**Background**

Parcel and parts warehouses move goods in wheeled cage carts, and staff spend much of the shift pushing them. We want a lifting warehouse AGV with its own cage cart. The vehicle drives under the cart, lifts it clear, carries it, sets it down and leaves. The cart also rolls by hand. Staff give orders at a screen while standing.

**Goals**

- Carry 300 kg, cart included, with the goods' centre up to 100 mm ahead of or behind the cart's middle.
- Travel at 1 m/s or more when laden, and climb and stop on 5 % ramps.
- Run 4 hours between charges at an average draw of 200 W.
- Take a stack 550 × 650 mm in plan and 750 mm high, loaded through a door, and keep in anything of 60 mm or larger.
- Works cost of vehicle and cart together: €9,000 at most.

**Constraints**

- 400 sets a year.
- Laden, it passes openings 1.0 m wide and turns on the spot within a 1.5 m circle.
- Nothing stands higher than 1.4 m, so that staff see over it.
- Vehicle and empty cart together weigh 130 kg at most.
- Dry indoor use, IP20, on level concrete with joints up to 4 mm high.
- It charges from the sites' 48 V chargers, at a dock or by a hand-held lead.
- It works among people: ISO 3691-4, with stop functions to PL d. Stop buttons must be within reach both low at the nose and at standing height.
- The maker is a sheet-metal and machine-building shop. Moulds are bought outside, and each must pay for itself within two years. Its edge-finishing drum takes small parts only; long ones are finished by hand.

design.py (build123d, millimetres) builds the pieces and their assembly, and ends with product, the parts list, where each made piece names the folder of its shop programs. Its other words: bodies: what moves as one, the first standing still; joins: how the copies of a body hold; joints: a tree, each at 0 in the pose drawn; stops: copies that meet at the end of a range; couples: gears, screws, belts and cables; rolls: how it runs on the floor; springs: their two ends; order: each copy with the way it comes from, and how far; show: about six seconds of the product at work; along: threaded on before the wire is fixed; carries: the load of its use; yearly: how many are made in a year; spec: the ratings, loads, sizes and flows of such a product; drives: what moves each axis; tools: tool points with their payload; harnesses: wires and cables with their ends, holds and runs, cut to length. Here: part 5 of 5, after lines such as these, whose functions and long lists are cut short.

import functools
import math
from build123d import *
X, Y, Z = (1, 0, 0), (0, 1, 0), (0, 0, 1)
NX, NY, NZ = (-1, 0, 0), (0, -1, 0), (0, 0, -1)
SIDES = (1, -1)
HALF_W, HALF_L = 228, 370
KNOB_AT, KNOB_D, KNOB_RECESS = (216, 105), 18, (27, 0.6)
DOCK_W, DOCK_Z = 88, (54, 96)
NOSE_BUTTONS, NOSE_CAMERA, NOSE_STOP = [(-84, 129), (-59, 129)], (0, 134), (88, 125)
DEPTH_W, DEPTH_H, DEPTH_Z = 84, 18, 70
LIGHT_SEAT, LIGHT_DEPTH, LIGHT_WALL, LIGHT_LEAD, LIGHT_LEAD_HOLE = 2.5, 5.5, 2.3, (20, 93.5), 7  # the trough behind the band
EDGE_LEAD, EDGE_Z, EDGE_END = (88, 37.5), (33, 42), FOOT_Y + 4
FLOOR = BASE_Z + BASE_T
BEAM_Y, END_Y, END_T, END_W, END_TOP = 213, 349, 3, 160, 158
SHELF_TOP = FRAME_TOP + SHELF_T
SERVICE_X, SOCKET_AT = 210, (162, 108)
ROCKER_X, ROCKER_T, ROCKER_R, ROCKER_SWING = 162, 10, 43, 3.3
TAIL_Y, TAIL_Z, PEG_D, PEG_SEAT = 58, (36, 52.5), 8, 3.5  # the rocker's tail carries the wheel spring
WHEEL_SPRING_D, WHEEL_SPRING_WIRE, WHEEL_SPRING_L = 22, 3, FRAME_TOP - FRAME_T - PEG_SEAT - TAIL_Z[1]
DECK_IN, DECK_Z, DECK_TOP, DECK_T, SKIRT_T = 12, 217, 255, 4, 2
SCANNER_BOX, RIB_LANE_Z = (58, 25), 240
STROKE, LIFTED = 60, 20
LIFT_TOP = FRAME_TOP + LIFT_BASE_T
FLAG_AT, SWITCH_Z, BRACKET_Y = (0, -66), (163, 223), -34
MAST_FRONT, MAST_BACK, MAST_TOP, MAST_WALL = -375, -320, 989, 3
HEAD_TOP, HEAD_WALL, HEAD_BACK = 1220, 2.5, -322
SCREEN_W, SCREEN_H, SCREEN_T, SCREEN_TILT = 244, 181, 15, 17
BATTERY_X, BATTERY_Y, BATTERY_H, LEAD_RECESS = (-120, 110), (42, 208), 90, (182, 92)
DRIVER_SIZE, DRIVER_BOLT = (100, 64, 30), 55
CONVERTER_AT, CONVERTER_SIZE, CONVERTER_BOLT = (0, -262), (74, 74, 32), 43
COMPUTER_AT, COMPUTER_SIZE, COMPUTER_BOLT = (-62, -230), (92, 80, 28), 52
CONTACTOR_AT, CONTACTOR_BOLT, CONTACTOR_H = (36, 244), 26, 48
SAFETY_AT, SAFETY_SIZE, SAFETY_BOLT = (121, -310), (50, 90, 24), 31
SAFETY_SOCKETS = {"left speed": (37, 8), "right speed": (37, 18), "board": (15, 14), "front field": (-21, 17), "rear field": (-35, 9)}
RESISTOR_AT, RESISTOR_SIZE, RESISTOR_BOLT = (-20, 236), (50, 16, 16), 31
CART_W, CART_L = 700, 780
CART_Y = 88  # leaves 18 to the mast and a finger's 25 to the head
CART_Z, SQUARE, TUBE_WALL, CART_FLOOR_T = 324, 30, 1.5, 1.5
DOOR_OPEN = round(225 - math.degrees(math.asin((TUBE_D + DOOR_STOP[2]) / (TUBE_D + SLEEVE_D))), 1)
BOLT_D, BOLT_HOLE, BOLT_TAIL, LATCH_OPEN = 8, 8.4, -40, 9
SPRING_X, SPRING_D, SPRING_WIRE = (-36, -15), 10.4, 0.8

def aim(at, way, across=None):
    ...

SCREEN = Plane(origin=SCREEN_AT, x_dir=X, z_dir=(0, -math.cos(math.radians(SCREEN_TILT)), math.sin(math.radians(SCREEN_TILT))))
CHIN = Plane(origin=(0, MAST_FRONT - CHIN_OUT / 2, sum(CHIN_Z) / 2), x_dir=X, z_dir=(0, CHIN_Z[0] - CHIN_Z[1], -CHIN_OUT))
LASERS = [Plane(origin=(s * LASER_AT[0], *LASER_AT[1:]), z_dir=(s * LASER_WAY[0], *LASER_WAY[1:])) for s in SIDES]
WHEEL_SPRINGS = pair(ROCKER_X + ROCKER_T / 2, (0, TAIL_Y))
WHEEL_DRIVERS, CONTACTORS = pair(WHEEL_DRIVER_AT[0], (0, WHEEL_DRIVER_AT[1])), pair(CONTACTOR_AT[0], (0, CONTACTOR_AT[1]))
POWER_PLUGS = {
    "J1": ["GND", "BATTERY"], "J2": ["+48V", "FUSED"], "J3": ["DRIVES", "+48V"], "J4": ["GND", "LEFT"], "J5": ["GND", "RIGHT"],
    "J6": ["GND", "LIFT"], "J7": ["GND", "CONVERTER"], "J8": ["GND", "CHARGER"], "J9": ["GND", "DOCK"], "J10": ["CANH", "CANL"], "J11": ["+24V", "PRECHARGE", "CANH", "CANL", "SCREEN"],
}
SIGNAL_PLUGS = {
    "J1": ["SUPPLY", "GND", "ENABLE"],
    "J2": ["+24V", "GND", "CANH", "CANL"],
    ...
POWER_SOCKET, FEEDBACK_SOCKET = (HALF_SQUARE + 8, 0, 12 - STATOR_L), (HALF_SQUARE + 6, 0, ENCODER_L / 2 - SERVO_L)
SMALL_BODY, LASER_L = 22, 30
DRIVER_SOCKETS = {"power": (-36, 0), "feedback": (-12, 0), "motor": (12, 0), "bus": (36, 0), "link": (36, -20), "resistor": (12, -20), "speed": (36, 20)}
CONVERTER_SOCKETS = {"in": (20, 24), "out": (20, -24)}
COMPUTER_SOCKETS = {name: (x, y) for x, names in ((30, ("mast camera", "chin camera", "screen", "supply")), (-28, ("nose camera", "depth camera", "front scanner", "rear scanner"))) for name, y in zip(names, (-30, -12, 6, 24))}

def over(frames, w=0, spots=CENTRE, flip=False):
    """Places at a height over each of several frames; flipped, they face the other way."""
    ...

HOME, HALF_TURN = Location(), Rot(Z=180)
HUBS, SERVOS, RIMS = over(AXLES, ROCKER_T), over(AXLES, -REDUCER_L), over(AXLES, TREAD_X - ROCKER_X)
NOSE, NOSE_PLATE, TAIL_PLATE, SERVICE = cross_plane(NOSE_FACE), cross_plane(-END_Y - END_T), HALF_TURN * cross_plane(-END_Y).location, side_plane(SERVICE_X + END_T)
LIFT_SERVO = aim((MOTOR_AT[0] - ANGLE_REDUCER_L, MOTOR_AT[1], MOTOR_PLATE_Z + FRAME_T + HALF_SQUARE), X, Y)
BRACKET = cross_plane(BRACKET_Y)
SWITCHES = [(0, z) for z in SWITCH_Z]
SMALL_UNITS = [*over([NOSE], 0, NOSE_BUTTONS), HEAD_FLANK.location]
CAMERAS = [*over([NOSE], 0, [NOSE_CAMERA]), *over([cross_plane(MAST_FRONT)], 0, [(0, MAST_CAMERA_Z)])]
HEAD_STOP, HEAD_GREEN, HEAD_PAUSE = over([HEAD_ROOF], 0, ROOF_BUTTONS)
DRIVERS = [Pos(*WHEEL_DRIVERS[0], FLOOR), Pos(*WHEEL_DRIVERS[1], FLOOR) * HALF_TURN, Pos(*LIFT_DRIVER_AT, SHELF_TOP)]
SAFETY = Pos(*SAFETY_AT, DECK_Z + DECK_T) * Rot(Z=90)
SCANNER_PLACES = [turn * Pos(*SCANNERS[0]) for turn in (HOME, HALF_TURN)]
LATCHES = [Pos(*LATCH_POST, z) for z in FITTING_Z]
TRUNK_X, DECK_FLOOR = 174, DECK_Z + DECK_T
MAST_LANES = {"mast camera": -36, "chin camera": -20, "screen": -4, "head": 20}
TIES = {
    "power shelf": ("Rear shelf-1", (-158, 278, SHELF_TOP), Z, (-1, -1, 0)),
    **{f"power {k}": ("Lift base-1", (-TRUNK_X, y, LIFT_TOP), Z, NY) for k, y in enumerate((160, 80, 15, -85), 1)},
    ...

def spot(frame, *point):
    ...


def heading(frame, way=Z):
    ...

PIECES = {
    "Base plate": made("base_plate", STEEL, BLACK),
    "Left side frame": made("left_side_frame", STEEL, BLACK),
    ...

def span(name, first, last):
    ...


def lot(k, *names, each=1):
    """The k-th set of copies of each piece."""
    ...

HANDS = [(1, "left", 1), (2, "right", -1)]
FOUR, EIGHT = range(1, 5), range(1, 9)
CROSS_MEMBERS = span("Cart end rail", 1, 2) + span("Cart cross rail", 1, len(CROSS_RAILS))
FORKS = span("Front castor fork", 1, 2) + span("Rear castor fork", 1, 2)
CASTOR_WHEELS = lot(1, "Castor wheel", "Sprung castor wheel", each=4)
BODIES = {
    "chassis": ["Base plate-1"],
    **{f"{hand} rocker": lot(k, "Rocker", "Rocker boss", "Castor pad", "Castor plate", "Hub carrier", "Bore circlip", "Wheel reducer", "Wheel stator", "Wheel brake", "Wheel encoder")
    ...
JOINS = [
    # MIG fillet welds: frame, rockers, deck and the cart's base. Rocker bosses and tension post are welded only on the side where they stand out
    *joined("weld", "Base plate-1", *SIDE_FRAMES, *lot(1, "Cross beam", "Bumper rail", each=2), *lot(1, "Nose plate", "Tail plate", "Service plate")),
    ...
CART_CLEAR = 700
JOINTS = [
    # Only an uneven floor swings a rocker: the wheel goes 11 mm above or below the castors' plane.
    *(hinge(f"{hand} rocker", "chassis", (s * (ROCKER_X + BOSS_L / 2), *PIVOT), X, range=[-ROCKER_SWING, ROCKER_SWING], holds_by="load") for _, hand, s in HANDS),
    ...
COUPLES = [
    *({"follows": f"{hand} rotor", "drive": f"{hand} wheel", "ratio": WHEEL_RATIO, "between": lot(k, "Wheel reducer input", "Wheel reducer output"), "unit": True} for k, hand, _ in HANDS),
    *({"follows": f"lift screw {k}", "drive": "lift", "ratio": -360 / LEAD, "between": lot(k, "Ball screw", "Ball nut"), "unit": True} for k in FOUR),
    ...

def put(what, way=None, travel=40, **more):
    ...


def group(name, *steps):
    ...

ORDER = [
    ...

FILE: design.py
    group("cage cart", put(span("Cart side rail", 1, 2)), put(CROSS_MEMBERS, Z), put(span("Cart stop", 1, 2), NZ), put(span("Cart leg", 1, 4), NZ), put(span("Leg plug", 1, 4) + span("Gusset", 1, 8), NZ, 260),
          put("Cart floor-1", Z), put("@right panel", Z), put("@left panel", Z), put("@door panel", NY), put("@rear panel", Z), put(span("Corner tab", 1, 2), Z, 180),
          put(span("Latch keeper", 1, 2), X), put(span("Latch hook", 1, 2), NY, 60),
          put(span("Latch cover", 1, 2), path=[[-4.5, 0, 0], [0, -40, 0]]), put(span("Latch screw", 1, 2), NY),
          *(put([*lot(k, "Cart castor stem", "Cart wheel"), FORKS[k - 1]], NZ) for k in FOUR)),
    put("@cage cart", Y, CART_CLEAR + 20),
]


# ---------------------------------------------------------------- wiring
#
# Rails
#   48 V, 20 A fuse on AWG12: battery > power board > isolator. Wheels and lift never run together: 15 A, and 20 A for seconds, as each driver draws 9 A at most.
#   Charging, 10 A, 15 A fuses on AWG14: from the dock through contactor 1, or from the socket through an ideal diode, so both are dead when open.
#   48 V drives, 10 A fuses on 1.5 mm2 (wheels 6.5 A rated, 13 A peak in the windings; lift 4.7 A): through contactor 2. It closes once at each start, after relay K1
#   has charged the drivers through 100 ohm, and opens at standstill. It is no part of the stop, so the battery always takes the braking current;
#   above the full pack's 54.6 V driver 3's chopper burns it in the brake resistor (440 W, 277 J a stop).
#   24 V, 3.4 A from the converter: 2.5 A fuse for computer, screen, coils, lights, lasers and lift sensors; 2 A fuse (CONTROL, 1.7 A) for
#   safety controller, scanners, drivers' logic and brakes. 3.3 V is made on the signal board.
#   5 V: the computer's USB ports, 0.4 A each.
# Stop (category 1, ISO 3691-4 PL d; no firmware of the robot takes part)
#   Both stop buttons lie in two pulse-tested channels (J3, J4), and both contact edges on 8k2 inputs (J8, J5), of the safety controller (J9).
#   Each safety scanner has a screened cable of its own to that controller, with supply, two OSSD channels and four field-set lines. Each wheel's
#   SIL 2 encoder reaches it through its driver's feed-through, on the speed cables. From both speeds, LIFT_LOW and CART it picks the field, and it trips on overspeed.
#   On a trip it drops RUN: the drivers brake at 1 m/s2. At standstill, or at once for an edge or a ramp that isn't kept, it drops STO_A, STO_B, BRAKES
#   and LIFT_BRAKE (J6, J5): either STO channel cuts the torque, and the other two are the supplies of the spring brakes. The nose's second key resets it.
#   Fields count from the robot's outline, and from the cart's, legs blanked, unless the lift is down and no cart is seen:
#     1.2 m/s: 1.6 m ahead (0.24 in 0.2 s, 1.03 on the spring brakes alone down 5 %, 0.25 for scatter and feet); 0.3 m/s, turning or reversing: 0.4 m all round;
#     lift moving: 0.4 m round the cart, from where an arm can still reach the gap at the carrier as long as no bellows guards it;
#     the last 0.4 m into a cart or dock, field muted there: 0.1 m/s, from which an edge stops it in 9 of its 10 mm.
#   A charger's plug bridges the socket's pilot contacts (J5) and keeps it tripped.
#   The head's side key has two pulse-tested contacts to the controller (PUSH_A, PUSH_B). Pressed anew at standstill, with the torque off, it makes the controller
#   give BRAKES and RELEASE, which both are needed to open the wheel brakes for pushing. Letting go, an edge, 0.3 m/s or 30 s ends it; the lift's brake stays shut.
#   The robot parks at 10 % charge, which leaves hours for this; a charger on the socket feeds it too.
# What drives or reads what
#   Left, right and lift motor with its brake: servo drivers 1, 2 and 3, by the motor harnesses. Their absolute encoders: by screened twisted pairs.
#   The power key pulls the converter's ENABLE low (J1); the signal board holds it, and lets go after the computer has shut down.
#   Keys, lights and lasers: signal board J3 and J4. Lift ends and cart sensor: J7. Coils of the contactors and of K1: J5.
#   CAN: computer J2 and wheel drivers J6, twisted; lift driver and battery J5, a screened twisted pair; the right driver and the battery end the bus.
#   Cameras, screen and the scanners' data for navigation: USB on the computer.

HEAVY, CHARGE, FEED, PHASE, SIGNAL, FINE = "AWG12 silicone", "AWG14 silicone", "1.5 mm2 silicone", "AWG18 silicone", "AWG24", "AWG26 silicone"
COLOURS = {"GND": "black", "+24V": "red", "CONTROL": "orange", "CANH": "yellow", "CANL": "green"}


def header(board, plug):
    return {"board": f"{board} board-1", "ref": plug, "keyed": "label"}


def terminal(copy, by, at, out, frame=HOME, row=X, **more):
    return {"on": copy, "by": by, "at": spot(frame, *at), "out": heading(frame, Vector(out).normalized()), "row": heading(frame, row), **more}


def driver(k, socket, by):
    return terminal(f"Servo driver-{k}", by, (*DRIVER_SOCKETS[socket], DRIVER_SIZE[2] + 2), Z, DRIVERS[k - 1], keyed="label")


def converter(socket, by):
    return terminal("Converter-1", by, (*CONVERTER_SOCKETS[socket], CONVERTER_SIZE[2] + 2), Z, Pos(*CONVERTER_AT, FLOOR), keyed="label")


def computer(socket, by="USB-A"):
    return terminal("Computer-1", by, (*COMPUTER_SOCKETS[socket], COMPUTER_SIZE[2] + 2), Z, Pos(*COMPUTER_AT, SHELF_TOP))


def stud(k, side, out):
    return terminal(f"Contactor-{k}", "ring M5", (side * 11, 0, CONTACTOR_H), out, Pos(*CONTACTORS[k - 1], FLOOR), Z)


def coil(k):
    return terminal(f"Contactor-{k}", "JST XH 2", (20, 0, 26), X, Pos(*CONTACTORS[k - 1], FLOOR), Z)


def edge_lead(k):
    return terminal(f"Ribbon switch-{k}", "JST PH 2", (EDGE_LEAD[0], HALF_L - 8, EDGE_LEAD[1]), NY, (HALF_TURN, HOME)[k - 1])


def dock_lead(side):
    return terminal("Dock block-1", "lead", (side * 6, END_Y + END_T, DOCK_Z[1] - 9), NY)


def pack_lead(x):
    return terminal("Battery-1", "lead", (x, LEAD_RECESS[0], LEAD_RECESS[1] + 12), Y)


def key(k):
    return terminal(f"Silver button-{k}", "solder", (0, 0, -SMALL_BODY), NZ, SMALL_UNITS[k - 1], pitch=5)

def contact_block(copy, frame):
    return terminal(copy, "solder", (0, 0, -SMALL_BODY), NZ, frame, pitch=3.6)


def harness(name, after, ends, runs, across=4, forks=None, **content):
    """across: the bundle's diameter, which lifts it off its tie mounts."""
    stops = [stop for run in runs for stop in (run["via"] if isinstance(run, dict) else run)]
    holds = {tie: {"tie": f"Tie mount-{k}", "at": spot(aim(at, up, along), 0, 0, 5 + across / 2), "along": list(Vector(along).normalized())}
             for k, (tie, (_, at, up, along)) in enumerate(TIES.items(), 1) if tie in stops and tie not in ends}
    return {"name": name, "after": after, "ends": ends, "holds": {**holds, **(forks or {})}, "runs": runs, **content}


def covered(cover, *via):
    return {"via": list(via), "cover": cover}


def power_wires(plug, size, amps, *pins):
    return [[net, f"{plug}.{k}", pin, f"{size} {COLOURS.get(net, 'red')}", amps] for k, (net, pin) in enumerate(zip(POWER_PLUGS[plug], pins), 1)]


def signal_wire(net, pin):
    return f"{SIGNAL} {COLOURS.get(net, 'white' if pin % 2 else 'blue')}"


def signal_wires(plug, amps, **ways):
    """The plug's pins go in turn to the ends named, so many to each."""
    pins = [f"{end}.{k}" for end, count in ways.items() for k in range(1, count + 1)]
    return [[net, f"{plug}.{k}", pin, signal_wire(net, k), amps] for k, (net, pin) in enumerate(zip(SIGNAL_PLUGS[plug], pins), 1)]


def daisy(nets, first, second, amps=0.05):
    return [[net, f"{first}.{k}", f"{second}.{k}", signal_wire(net, k), amps] for k, net in enumerate(nets, 1)]


def usb(name, after, far_end, *via, plug="USB-A"):
    cable = {"kind": "USB cable", "d": 3.5, "from": "unit", "to": "port", "amps": 0.4}
    return harness(f"{name.capitalize()} cable", after, {"unit": far_end, "port": computer(name, plug)}, [["unit", *via, "port"]], 3.5, cables=[cable])


MOTOR_CORES = [("U", f"{PHASE} red", 6.5), ("V", f"{PHASE} white", 6.5), ("W", f"{PHASE} black", 6.5), ("FRAME", f"{PHASE} green-yellow", 0), ("BRAKE+", f"{FINE} brown", 0.3), ("BRAKE-", f"{FINE} blue", 0.3)]
SPEED_NETS = ["CLOCK+", "CLOCK-", "DATA+", "DATA-"]
FIELD_NETS = ["CONTROL", "GND", "OSSD_A", "OSSD_B", "FIELD_1", "FIELD_2", "FIELD_3", "FIELD_4"]
CORE_COLOURS = ["white", "brown", "green", "yellow", "grey", "pink", "blue", "red"]  # DIN 47100


def screened(nets, first, second, pins=None, pairs=True, amps=0.1, drain="SCREEN"):
    """pins: those of each core at both ends, and last the drain wire's; in turn from 1 if left out."""
    pins = pins or [(k, k) for k in range(1, len(nets) + 2)]
    cores = [*((net, colour, amps) for net, colour in zip(nets, CORE_COLOURS)), (drain, "drain", 0)]
    kind = f"{len(nets) // 2}x2x0.14 screened twisted-pair cable" if pairs else f"{len(nets)}x0.14 screened cable"
    return {"kind": kind, "from": first, "to": second, "cores": [[net, str(a), str(b), colour, load] for (net, colour, load), (a, b) in zip(cores, pins)]}


def servo_harnesses(name, k, stator, encoder, frame, after, motor_way, encoder_way):
    def ends(copy, mouth, socket, plug):
        return {"servo": terminal(copy, plug, mouth, X, frame, Z), "driver": driver(k, socket, plug)}

    return [harness(f"{name} motor", after, ends(stator, POWER_SOCKET, "motor", "Mini-Fit 2x3"), [covered("braid", "servo", *motor_way, "driver")],
                    wires=[[net, f"servo.{pin}", f"driver.{pin}", wire, amps] for pin, (net, wire, amps) in enumerate(MOTOR_CORES, 1)]),
            harness(f"{name} encoder", after, ends(encoder, FEEDBACK_SOCKET, "feedback", "JST PH 7"), [["servo", *encoder_way, "driver"]], cables=[screened(["+5V", "0V", *SPEED_NETS], "servo", "driver")])]


def safety(socket, by):
    return terminal("Safety controller-1", by, (SAFETY_SIZE[0] / 2, *SAFETY_SOCKETS[socket]), X, SAFETY, Y, keyed="label")


def field_cable(k, end, *via):
    lead = terminal(f"Scanner-{k}", "lead", (11, SCANNER_BOX[1], RIB_LANE_Z - 4), Y, SCANNER_PLACES[k - 1])
    return harness(f"{end.capitalize()} field cable", "@deck", {"scanner": lead, "safety": safety(f"{end} field", "JST GH 9")}, [["scanner", *via, "safety"]], 5.4,
                   cables=[screened(FIELD_NETS, "scanner", "safety", pairs=False, amps=0.17)])


def speed_cable(k, hand, *via):
    return harness(f"{hand.capitalize()} speed cable", "@deck", {"driver": driver(k, "speed", "JST GH 5"), "safety": safety(f"{hand} speed", "JST GH 5")}, [["driver", *via, "safety"]], 3.6,
                   cables=[screened(SPEED_NETS, "driver", "safety")])


def scanner_data(k):
    return terminal(f"Scanner-{k}", "lead", (SCANNER_BOX[0], 8, RIB_LANE_Z - 4), X, SCANNER_PLACES[k - 1], Z)


def down_mast(name, top):
    """The way down the column and out through its notch."""
    return [[MAST_LANES[name], MAST_BACK - 20, z] for z in (top, DECK_TOP + 20)]


def tie_mount_of(name):
    return f"Tie mount-{list(TIES).index(name) + 1}"


SUPPLY_FITTED, CONTROL_PLUG = "Dock screw-2", "JST PHD 2x5"
SAFETY_AMPS = {"CONTROL": 1.4, "GND": 0.5, "BRAKES": 0.6, "LIFT_BRAKE": 0.3}
CAN = POWER_PLUGS["J10"]
HARNESSES = [
    harness("Battery lead", "@pack", {"J1": header("Power", "J1"), "pack": pack_lead(24)}, [covered("braid", "J1", 160, [16, 282, 102], "pack")], wires=power_wires("J1", HEAVY, 16, "pack.1", "pack.2")),
    harness("Battery bus", "@pack", {"J10": header("Power", "J10"), "pack": pack_lead(46)}, [covered("twisted", "J10", 190, [29, 305, 96], [42, 240, 106], "pack")], wires=daisy(POWER_PLUGS["J10"], "J10", "pack")),
    harness("Isolator loop", SUPPLY_FITTED, {"J2": header("Power", "J2"), "switch": terminal("Isolator-1", "ferrule", (*KNOB_AT, -25), NZ, SERVICE, pitch=8)},
            [covered("braid", "J2", 180, [72, 280, 96], [115, 248, 105], [150, 238, 105], [168, 222, 105], "switch")], wires=power_wires("J2", HEAVY, 16, "switch.1", "switch.2")),
    harness("Charging lead", SUPPLY_FITTED, {"J8": header("Power", "J8"), "inlet": terminal("Charge socket-1", "solder", (*SOCKET_AT, -SMALL_BODY), NZ, SERVICE, pitch=6)},
            [covered("braid", "J8", 120, [68, 320, 94], "seat", 165, [156, 257, 106], [168, 236, 114], [166, 190, 114], [174, 165, 110], "inlet")], 7.3, wires=power_wires("J8", CHARGE, 10, "inlet.1", "inlet.2")),
    harness("Contactor loop", SUPPLY_FITTED, {"J3": header("Power", "J3"), "load": stud(2, -1, Y), "line": stud(2, 1, Y)},
            [["J3", 100, [-26, 312, 86], "load"], ["J3", 95, [-14, 312, 84], "line"]], wires=power_wires("J3", HEAVY, 15, "load.1", "line.1")),
    harness("Dock lead", SUPPLY_FITTED, {"J9": header("Power", "J9"), "minus": dock_lead(-1), "load": stud(1, 1, Y)},
            [["J9", 100, [32, 328, 88], [2, 326, 96], "minus"], ["J9", 95, [45, 315, 80], "load"]], wires=power_wires("J9", CHARGE, 10, "minus.1", "load.1")),
    harness("Dock link", SUPPLY_FITTED, {"plus": dock_lead(1), "line": stud(1, -1, Y)}, [["plus", 110, [2, 305, 78], "line"]], wires=[["CONTACT", "plus.1", "line.1", f"{CHARGE} red", 10]]),
    *(lead for k, hand, s in HANDS for lead in servo_harnesses(hand.capitalize(), k, f"Wheel stator-{k}", f"Wheel encoder-{k}", SERVOS[k - 1], SUPPLY_FITTED,
                                                               [160, [s * 62, -90, 76], [s * 72, -145, 104]], [170, [s * 16, -75, 76], [s * 42, -138, 100]])),
    *servo_harnesses("Lift", 3, "Lift stator-1", "Lift encoder-1", LIFT_SERVO, "@rear tray", [110, [-36, 270, 218], [2, 280, 206]], [140, [-84, 272, 212], [-36, 286, 202]]),
    harness("Lift feed", "@rear tray", {"J6": header("Power", "J6"), "lift": driver(3, "power", "XT30")},
            [covered("braid", "J6", 190, [-72, 318, 100], [-75, 300, 132], [-72, 293, 178], [-50, 292, 192], "lift")], wires=power_wires("J6", FEED, 4.7, "lift.1", "lift.2")),
    harness("Power trunk", "@rear tray",
            {**{plug: header("Power", plug) for plug in ("J4", "J5", "J7")}, "left": driver(1, "power", "XT30"), "right": driver(2, "power", "XT30"), "converter": converter("in", "XT30")},
            [["J4", 44, "fork"], ["J5", 49, "fork"], ["J7", 45, "fork"],
             covered("braid", "fork", 115, [-105, 287, 130], [-135, 292, 144], "power shelf", 130, [-TRUNK_X, 235, 155], "power 1", 82, "power 2", 67, "power 3", 102, [-171, -35, 159], "power 4",
                     165, [-168, -128, 154], [-138, -165, 130], [-125, -196, 122], "beam 1", 56, "beam 2"),
             ["beam 2", 125, [5, -192, 116], [25, -170, 98], "left"], ["beam 2", 90, [-24, -192, 116], [-26, -170, 96], "right"],
             covered("braid", "beam 2", 120, [5, -204, 114], [22, -222, 100], "converter")],
            9.5, {"fork": {"at": [-76, 294, 96], "along": [-2, 0, 3]}},
            wires=power_wires("J4", FEED, 6.5, "left.1", "left.2") + power_wires("J5", FEED, 6.5, "right.1", "right.2") + power_wires("J7", FEED, 1.5, "converter.1", "converter.2")),
    harness("Control supply", "@front tray", {"J1": header("Signal", "J1"), "converter": converter("out", "JST VH 3")},
            [["J1", 170, [95, -274, 176], [80, -286, 155], [30, -287, 100], "converter"]], wires=[["SUPPLY", "J1.1", "converter.1", "AWG20 red", 3.4], ["GND", "J1.2", "converter.2", "AWG20 black", 3.4], ["ENABLE", "J1.3", "converter.3", "AWG20 white", 0.01]]),
    harness("Computer lead", "@front tray", {"J2": header("Signal", "J2"), "computer": computer("supply", "JST XH 4")},
            [covered("twisted", "J2", 80, [-10, -208, 186], "computer")], wires=signal_wires("J2", 0.9, computer=4)),
    harness("Wheel bus", "@front tray", {"J6": header("Signal", "J6"), "left": driver(1, "bus", CONTROL_PLUG)},
            [covered("twisted", "J6", 150, [84, -178, 172], [98, -166, 130], "left")], wires=signal_wires("J6", 0.6, left=10)),
    harness("Driver link", tie_mount_of("bus"), {"left": driver(1, "link", CONTROL_PLUG), "right": driver(2, "bus", CONTROL_PLUG)},
            [covered("twisted", "left", 145, [86, -200, 88], [55, -205, 46], "bus", 155, [-55, -205, 46], [-88, -190, 86], "right")], 5.4, wires=daisy(SIGNAL_PLUGS["J6"], "left", "right", 0.3)),
    harness("Resistor lead", "@rear tray", {"resistor": terminal("Brake resistor-1", "lead", (14, 0, RESISTOR_SIZE[2]), Z, Pos(*RESISTOR_AT, LIFT_TOP)), "driver": driver(3, "resistor", "JST VH 2")},
            [["resistor", 80, [2, 249, 196], "driver"]], wires=[[net, f"resistor.{k}", f"driver.{k}", "AWG16 silicone white", 1] for k, net in enumerate(("LINK", "CHOPPER"), 1)]),
    harness("Safety lead", "@deck", {"J9": header("Signal", "J9"), "safety": safety("board", "JST PHD 2x11")},
            [covered("braid", "J9", 130, [110, -228, 205], [107, -250, 233], "safety")], wires=[[*wire[:4], SAFETY_AMPS.get(wire[0], wire[4])] for wire in signal_wires("J9", 0.05, safety=22)]),
    field_cable(1, "front", 135, [-148, -222, 240], "rib 1", 102, "rib 2", 102, "rib 3", 120, [141, -225, 240]),
    field_cable(2, "rear", 87, "field 1", 125, "field 2", 125, "field 3", 125, "field 4", 150, [184, -195, 230]),
    speed_cable(1, "left", 275, [97, -142, 150], [92, -165, 198], [88, -225, 216], [85, -255, 228]),
    speed_cable(2, "right", 185, [-99, -177, 130], [-95, -178, 190], "speed 1", 95, "speed 2", 140, [72, -205, 213], [80, -245, 233]),
    harness("Lift sensors", "@front tray",
            {"J7": header("Signal", "J7"), **{end: terminal(f"Lift end sensor-{k}", "lead", (*SWITCHES[k - 1], -15), NZ, BRACKET) for k, end in enumerate(("low", "high"), 1)},
             "cart": terminal("Cart sensor-1", "lead", (0, BRACKET_Y + 14, LIFT_TOP + 109), Y)},
            [covered("sleeve", "J7", 95, [18, -192, 168], [-12, -176, 157], "sensors 1", 135, [-6, -105, 152], [26, -78, 152], "sensors 2"),
             ["sensors 2", 85, [28, -6, 157], [8, 0, 163], "low"], ["sensors 2", 125, [30, -4, 175], [8, 0, 219], "high"], ["sensors 2", 150, [34, -6, 177], [18, 3, 222], [6, 2, 249], "cart"]],
            5.6, wires=signal_wires("J7", 0.03, low=3, high=3, cart=3)),
    harness("Tail", "@edge 2",
            {"J5": header("Signal", "J5"), "drives": coil(2), "dock": coil(1), "edge": edge_lead(2), "lift": driver(3, "bus", CONTROL_PLUG), "link": driver(3, "link", CONTROL_PLUG),
             "J11": header("Power", "J11"), "pilot": terminal("Charge socket-1", "solder", (SOCKET_AT[0], SOCKET_AT[1] - 7, -SMALL_BODY), NZ, SERVICE, pitch=4)},
            [covered("braid", "J5", 165, [105, -184, 170], [165, -130, 157], "signal 1", 72, "signal 2", 92, [170, 30, 158], "signal 3", 97, "signal 4", 120, [TRUNK_X, 235, 153], "signal shelf"),
             ["signal shelf", 165, [110, 287, 157], [56, 288, 196], "lift"], ["link", 185, [60, 266, 208], [86, 272, 170], [92, 277, 140], "tail"],
             ["signal 4", 140, [190, 140, 142], [188, 130, 112], [168, 146, 101], "pilot"],
             ["signal shelf", 90, [122, 290, 136], [100, 297, 124], "tail"], ["tail", 135, [70, 338, 112], [30, 336, 84], "J11"], ["tail", 125, [94, 334, 100], [88, 330, 48], "edge"],
             ["signal shelf", 235, [100, 284, 130], [50, 276, 100], [36, 269, 58], [2, 256, 54], "drives"], ["signal shelf", 180, [100, 280, 128], [66, 262, 104], [74, 248, 64], "dock"]],
            8.5, wires=[wire for wire in signal_wires("J5", 0.3, drives=2, dock=2, edge=2, pilot=2, J11=2, lift=9) if wire[0] not in CAN],
            cables=[screened(CAN, "J5", "lift", [(11, 1), (12, 2), (20, 10)], drain="GND"), screened(CAN, "link", "J11", [(1, 3), (2, 4), (10, 5)], drain="GND>SCREEN")]),
    harness("Front edge", "@edge 2", {"J8": header("Signal", "J8"), "edge": edge_lead(1)},
            [["J8", 220, [18, -278, 164], [-30, -284, 110], [-62, -292, 42], "front edge", 44, "edge"]], wires=signal_wires("J8", 0.01, edge=2)),
    harness("Nose", tie_mount_of("right laser"),
            {"J3": {**header("Signal", "J3"), "after": "@nose"}, "stop": contact_block("Stop button-1", *over([NOSE], 1, [NOSE_STOP])), "power": key(1), "reset": key(2), "light": terminal("Nose light strip-1", "lead", (*LIGHT_LEAD, -LIGHT_DEPTH), NZ, NOSE),
             **{hand: terminal(f"Corner laser-{k}", "lead", (0, 0, -LASER_L), NZ, LASERS[k - 1]) for k, hand, _ in HANDS}},
            [covered("braid", "J3", 200, [50, -282, 174], [20, -300, 130], [10, -322, 120], [36, -345, 140], "nose"), ["nose", 105, [55, -340, 102], [84, -310, 114], "stop"], ["nose", 55, [32, -344, 100], "light"],
             ["nose", 140, [0, -335, 104], [-52, -324, 120], "reset"], ["nose", 175, [0, -330, 100], [-76, -322, 118], "power"],
             ["nose", 95, [62, -354, 108], "left laser", 160, [165, -355, 112], [193, -318, 118], [193, -293, 146], "left"],
             ["nose", 165, [15, -355, 111], "right laser", 170, [-165, -355, 112], [-193, -318, 118], [-193, -293, 146], "right"]],
            5, wires=signal_wires("J3", 0.13, stop=4, power=2, reset=2, light=2, left=2, right=2)),
    usb("nose camera", "Nose screw-4", terminal("Colour camera-1", "JST GH 4", (0, 0, -SMALL_BODY), NZ, CAMERAS[0]), 230, [-14, -318, 128], [-55, -300, 118], [-76, -294, 170], [-88, -279, 206]),
    usb("depth camera", "Nose screw-4", terminal("Depth camera-1", "USB-C", (0, DEPTH_Z, 0), NZ, NOSE_PLATE), 165, [-30, -308, 76], [-90, -282, 105], "depth", 95, [-104, -274, 190], [-98, -253, 210]),
    usb("front scanner", "@deck", scanner_data(1), 140, [-74, -285, 236], [-86, -243, 234]),
    usb("rear scanner", "@deck", scanner_data(2), 57, "scanner 1", 143, "scanner 2", 155, [-155, 282, 228], "scanner 3", 123, "scanner 4",
        123, "scanner 5", 123, "scanner 6", 175, [-180, -192, 230], [-150, -208, 230], [-106, -206, 228]),
    usb("mast camera", "@column", terminal("Colour camera-2", "JST GH 4", (0, 0, -SMALL_BODY), NZ, CAMERAS[1]), 710, [-6, -331, 855], *down_mast("mast camera", 760), "mast camera", 75, [-33, -268, 218]),
    usb("chin camera", "@head", terminal("Chin camera-1", "lead", (0, -30, -9), NY, CHIN), 845, *down_mast("chin camera", 930), "chin camera", 95, [-28, -252, 220]),
    usb("screen", "@head", terminal("Touchscreen-1", "USB-C", (-12, 0, HEAD_WALL), NZ, SCREEN), 970, [-6, -350, 1090], [16, -338, 900], *down_mast("screen", 700), "screen", 120, [-24, -236, 220], plug="USB-C"),
    harness("Head", "@head",
            {"J4": header("Signal", "J4"), "stop": contact_block("Stop button-2", HEAD_STOP), "go": contact_block("Green button-1", HEAD_GREEN), "release": contact_block("Silver button-3", SMALL_UNITS[2]), "pause": contact_block("Pause button-1", HEAD_PAUSE),
             "light": terminal("Head light strip-1", "lead", (0, SCREEN_H / 2 - 5, 3), NZ, SCREEN), "display": terminal("Touchscreen-1", "JST XH 2", (14, 0, HEAD_WALL), NZ, SCREEN)},
            [covered("braid", "J4", 125, [14, -255, 216], "head", 895, [22, -340, 275], [26, -340, 1000], "head wall"),
             ["head wall", 140, [56, -366, 1120], "stop"], ["head wall", 195, [30, -335, 1100], [-45, -350, 1150], "go"], ["head wall", 80, [32, -348, 1108], "release"],
             ["head wall", 185, [24, -360, 1115], [2, -366, 1186], "light"], ["head wall", 105, [26, -378, 1112], "display"], ["head wall", 160, [26, -340, 1110], [2, -348, 1160], "pause"]],
            6.8, wires=signal_wires("J4", 0.35, stop=4, go=2, release=4, light=2, display=2, pause=2)),
]

product = {
    "name": "Lifting warehouse AGV with cage cart",
    "yearly": 400,
    "pieces": PIECES,
    "bodies": BODIES,
    "joins": JOINS,
    "joints": JOINTS,
    "couples": COUPLES,
    "stops": [{"joint": f"{hand} rocker", "at": s * ROCKER_SWING, "between": [f"Rocker-{k}", pad]} for k, hand, _ in HANDS for s, pad in zip(SIDES, lot(k, "Stop pad", each=2))]
    + [{"joint": "door", "at": DOOR_OPEN, "between": ["Lower door hoop-1", "Door stop-1"]}, {"joint": "hatch", "at": 0, "between": ["Hatch-1", "Left cover-1"]}]
    + [{"joint": "cart", "at": 0, "between": ["Cart stop-1", "Lift plate-1"]}]
    + [{"joint": f"latch {k}", "at": at, "between": lot(k, *names)} for k in (1, 2) for at, names in ((0, ("Latch bolt", "Latch hook")), (LATCH_OPEN, ("Latch", "Latch cover")))],
    "springs": [{"copy": f"Latch spring-{k}", "from": ["door", spot(latch, SPRING_X[0], 0, 0)], "to": [f"latch {k}", spot(latch, SPRING_X[1], 0, 0)]} for k, latch in enumerate(LATCHES, 1)]
    + [{"copy": f"Wheel spring-{k}", "from": ["chassis", [*at, TAIL_Z[1] + WHEEL_SPRING_L]], "to": [f"{hand} rocker", [*at, TAIL_Z[1]]]} for (k, hand, _), at in zip(HANDS, WHEEL_SPRINGS)],
    # Wheels: 0.8 N m x 20 x 0.94; 1.2 m/s takes 3,275 rpm. 385 kg on a 5 % slope asks 9.3 N m of each, and 16 at 0.5 m/s2.
    # With 270 kg of goods centred 800 high they then carry 1,300 N and need a friction of 0.35; with the goods 120 further back, 0.5.
    # The spring brakes give 457 N, or 1.2 m/s2. The rear castors stay down to 2.9 m/s2; with the goods 120 further forward, to 1.5.
    "drives": [
        *({"joint": f"{hand} wheel", "by": lot(k, "Wheel stator", "Wheel rotor"), "rated": 15, "peak": 30, "speed": 982, "brake": True} for k, hand, _ in HANDS),
        {"joint": "lift", "by": ["Lift stator-1", "Lift rotor-1"], "rated": 4700, "peak": 7000, "speed": 16, "brake": True},
    ],
    "tools": [{"on": "Lift plate-1", "at": [0, CART_Y, CART_Z], "payload_kg": 300}],
    "rolls": {"along": NY, "wheels": [*([f"{hand} wheel", f"Tread-{k}"] for k, hand, _ in HANDS), *([f"castor wheel {k}", CASTOR_WHEELS[k - 1]] for k in EIGHT)]},
    "carries": [{"on": ["Cart floor-1"], "newtons": 2700}],
    "order": ORDER,
    "harnesses": HARNESSES,
    "show": [
        {"light": True, "seconds": 0.3},
        {"move": {"lift": STROKE - LIFTED}, "seconds": 2.5},
        {"move": {"roll": 500}, "seconds": 1.3},
        {"move": {"lift": 0}, "seconds": 2.5},
        {"move": {"roll": 500 + CART_CLEAR, "cart": CART_CLEAR}, "seconds": 1.4},
        {"move": {"latch 1": LATCH_OPEN, "latch 2": LATCH_OPEN}, "seconds": 0.3},
        {"move": {"door": 100}, "seconds": 1},
    ],
    "spec": {"grams": 109000, "size": [CART_W, None, 1244], "volts": 48, "watts": 200, "run_hours": 4, "ip": 20},
}
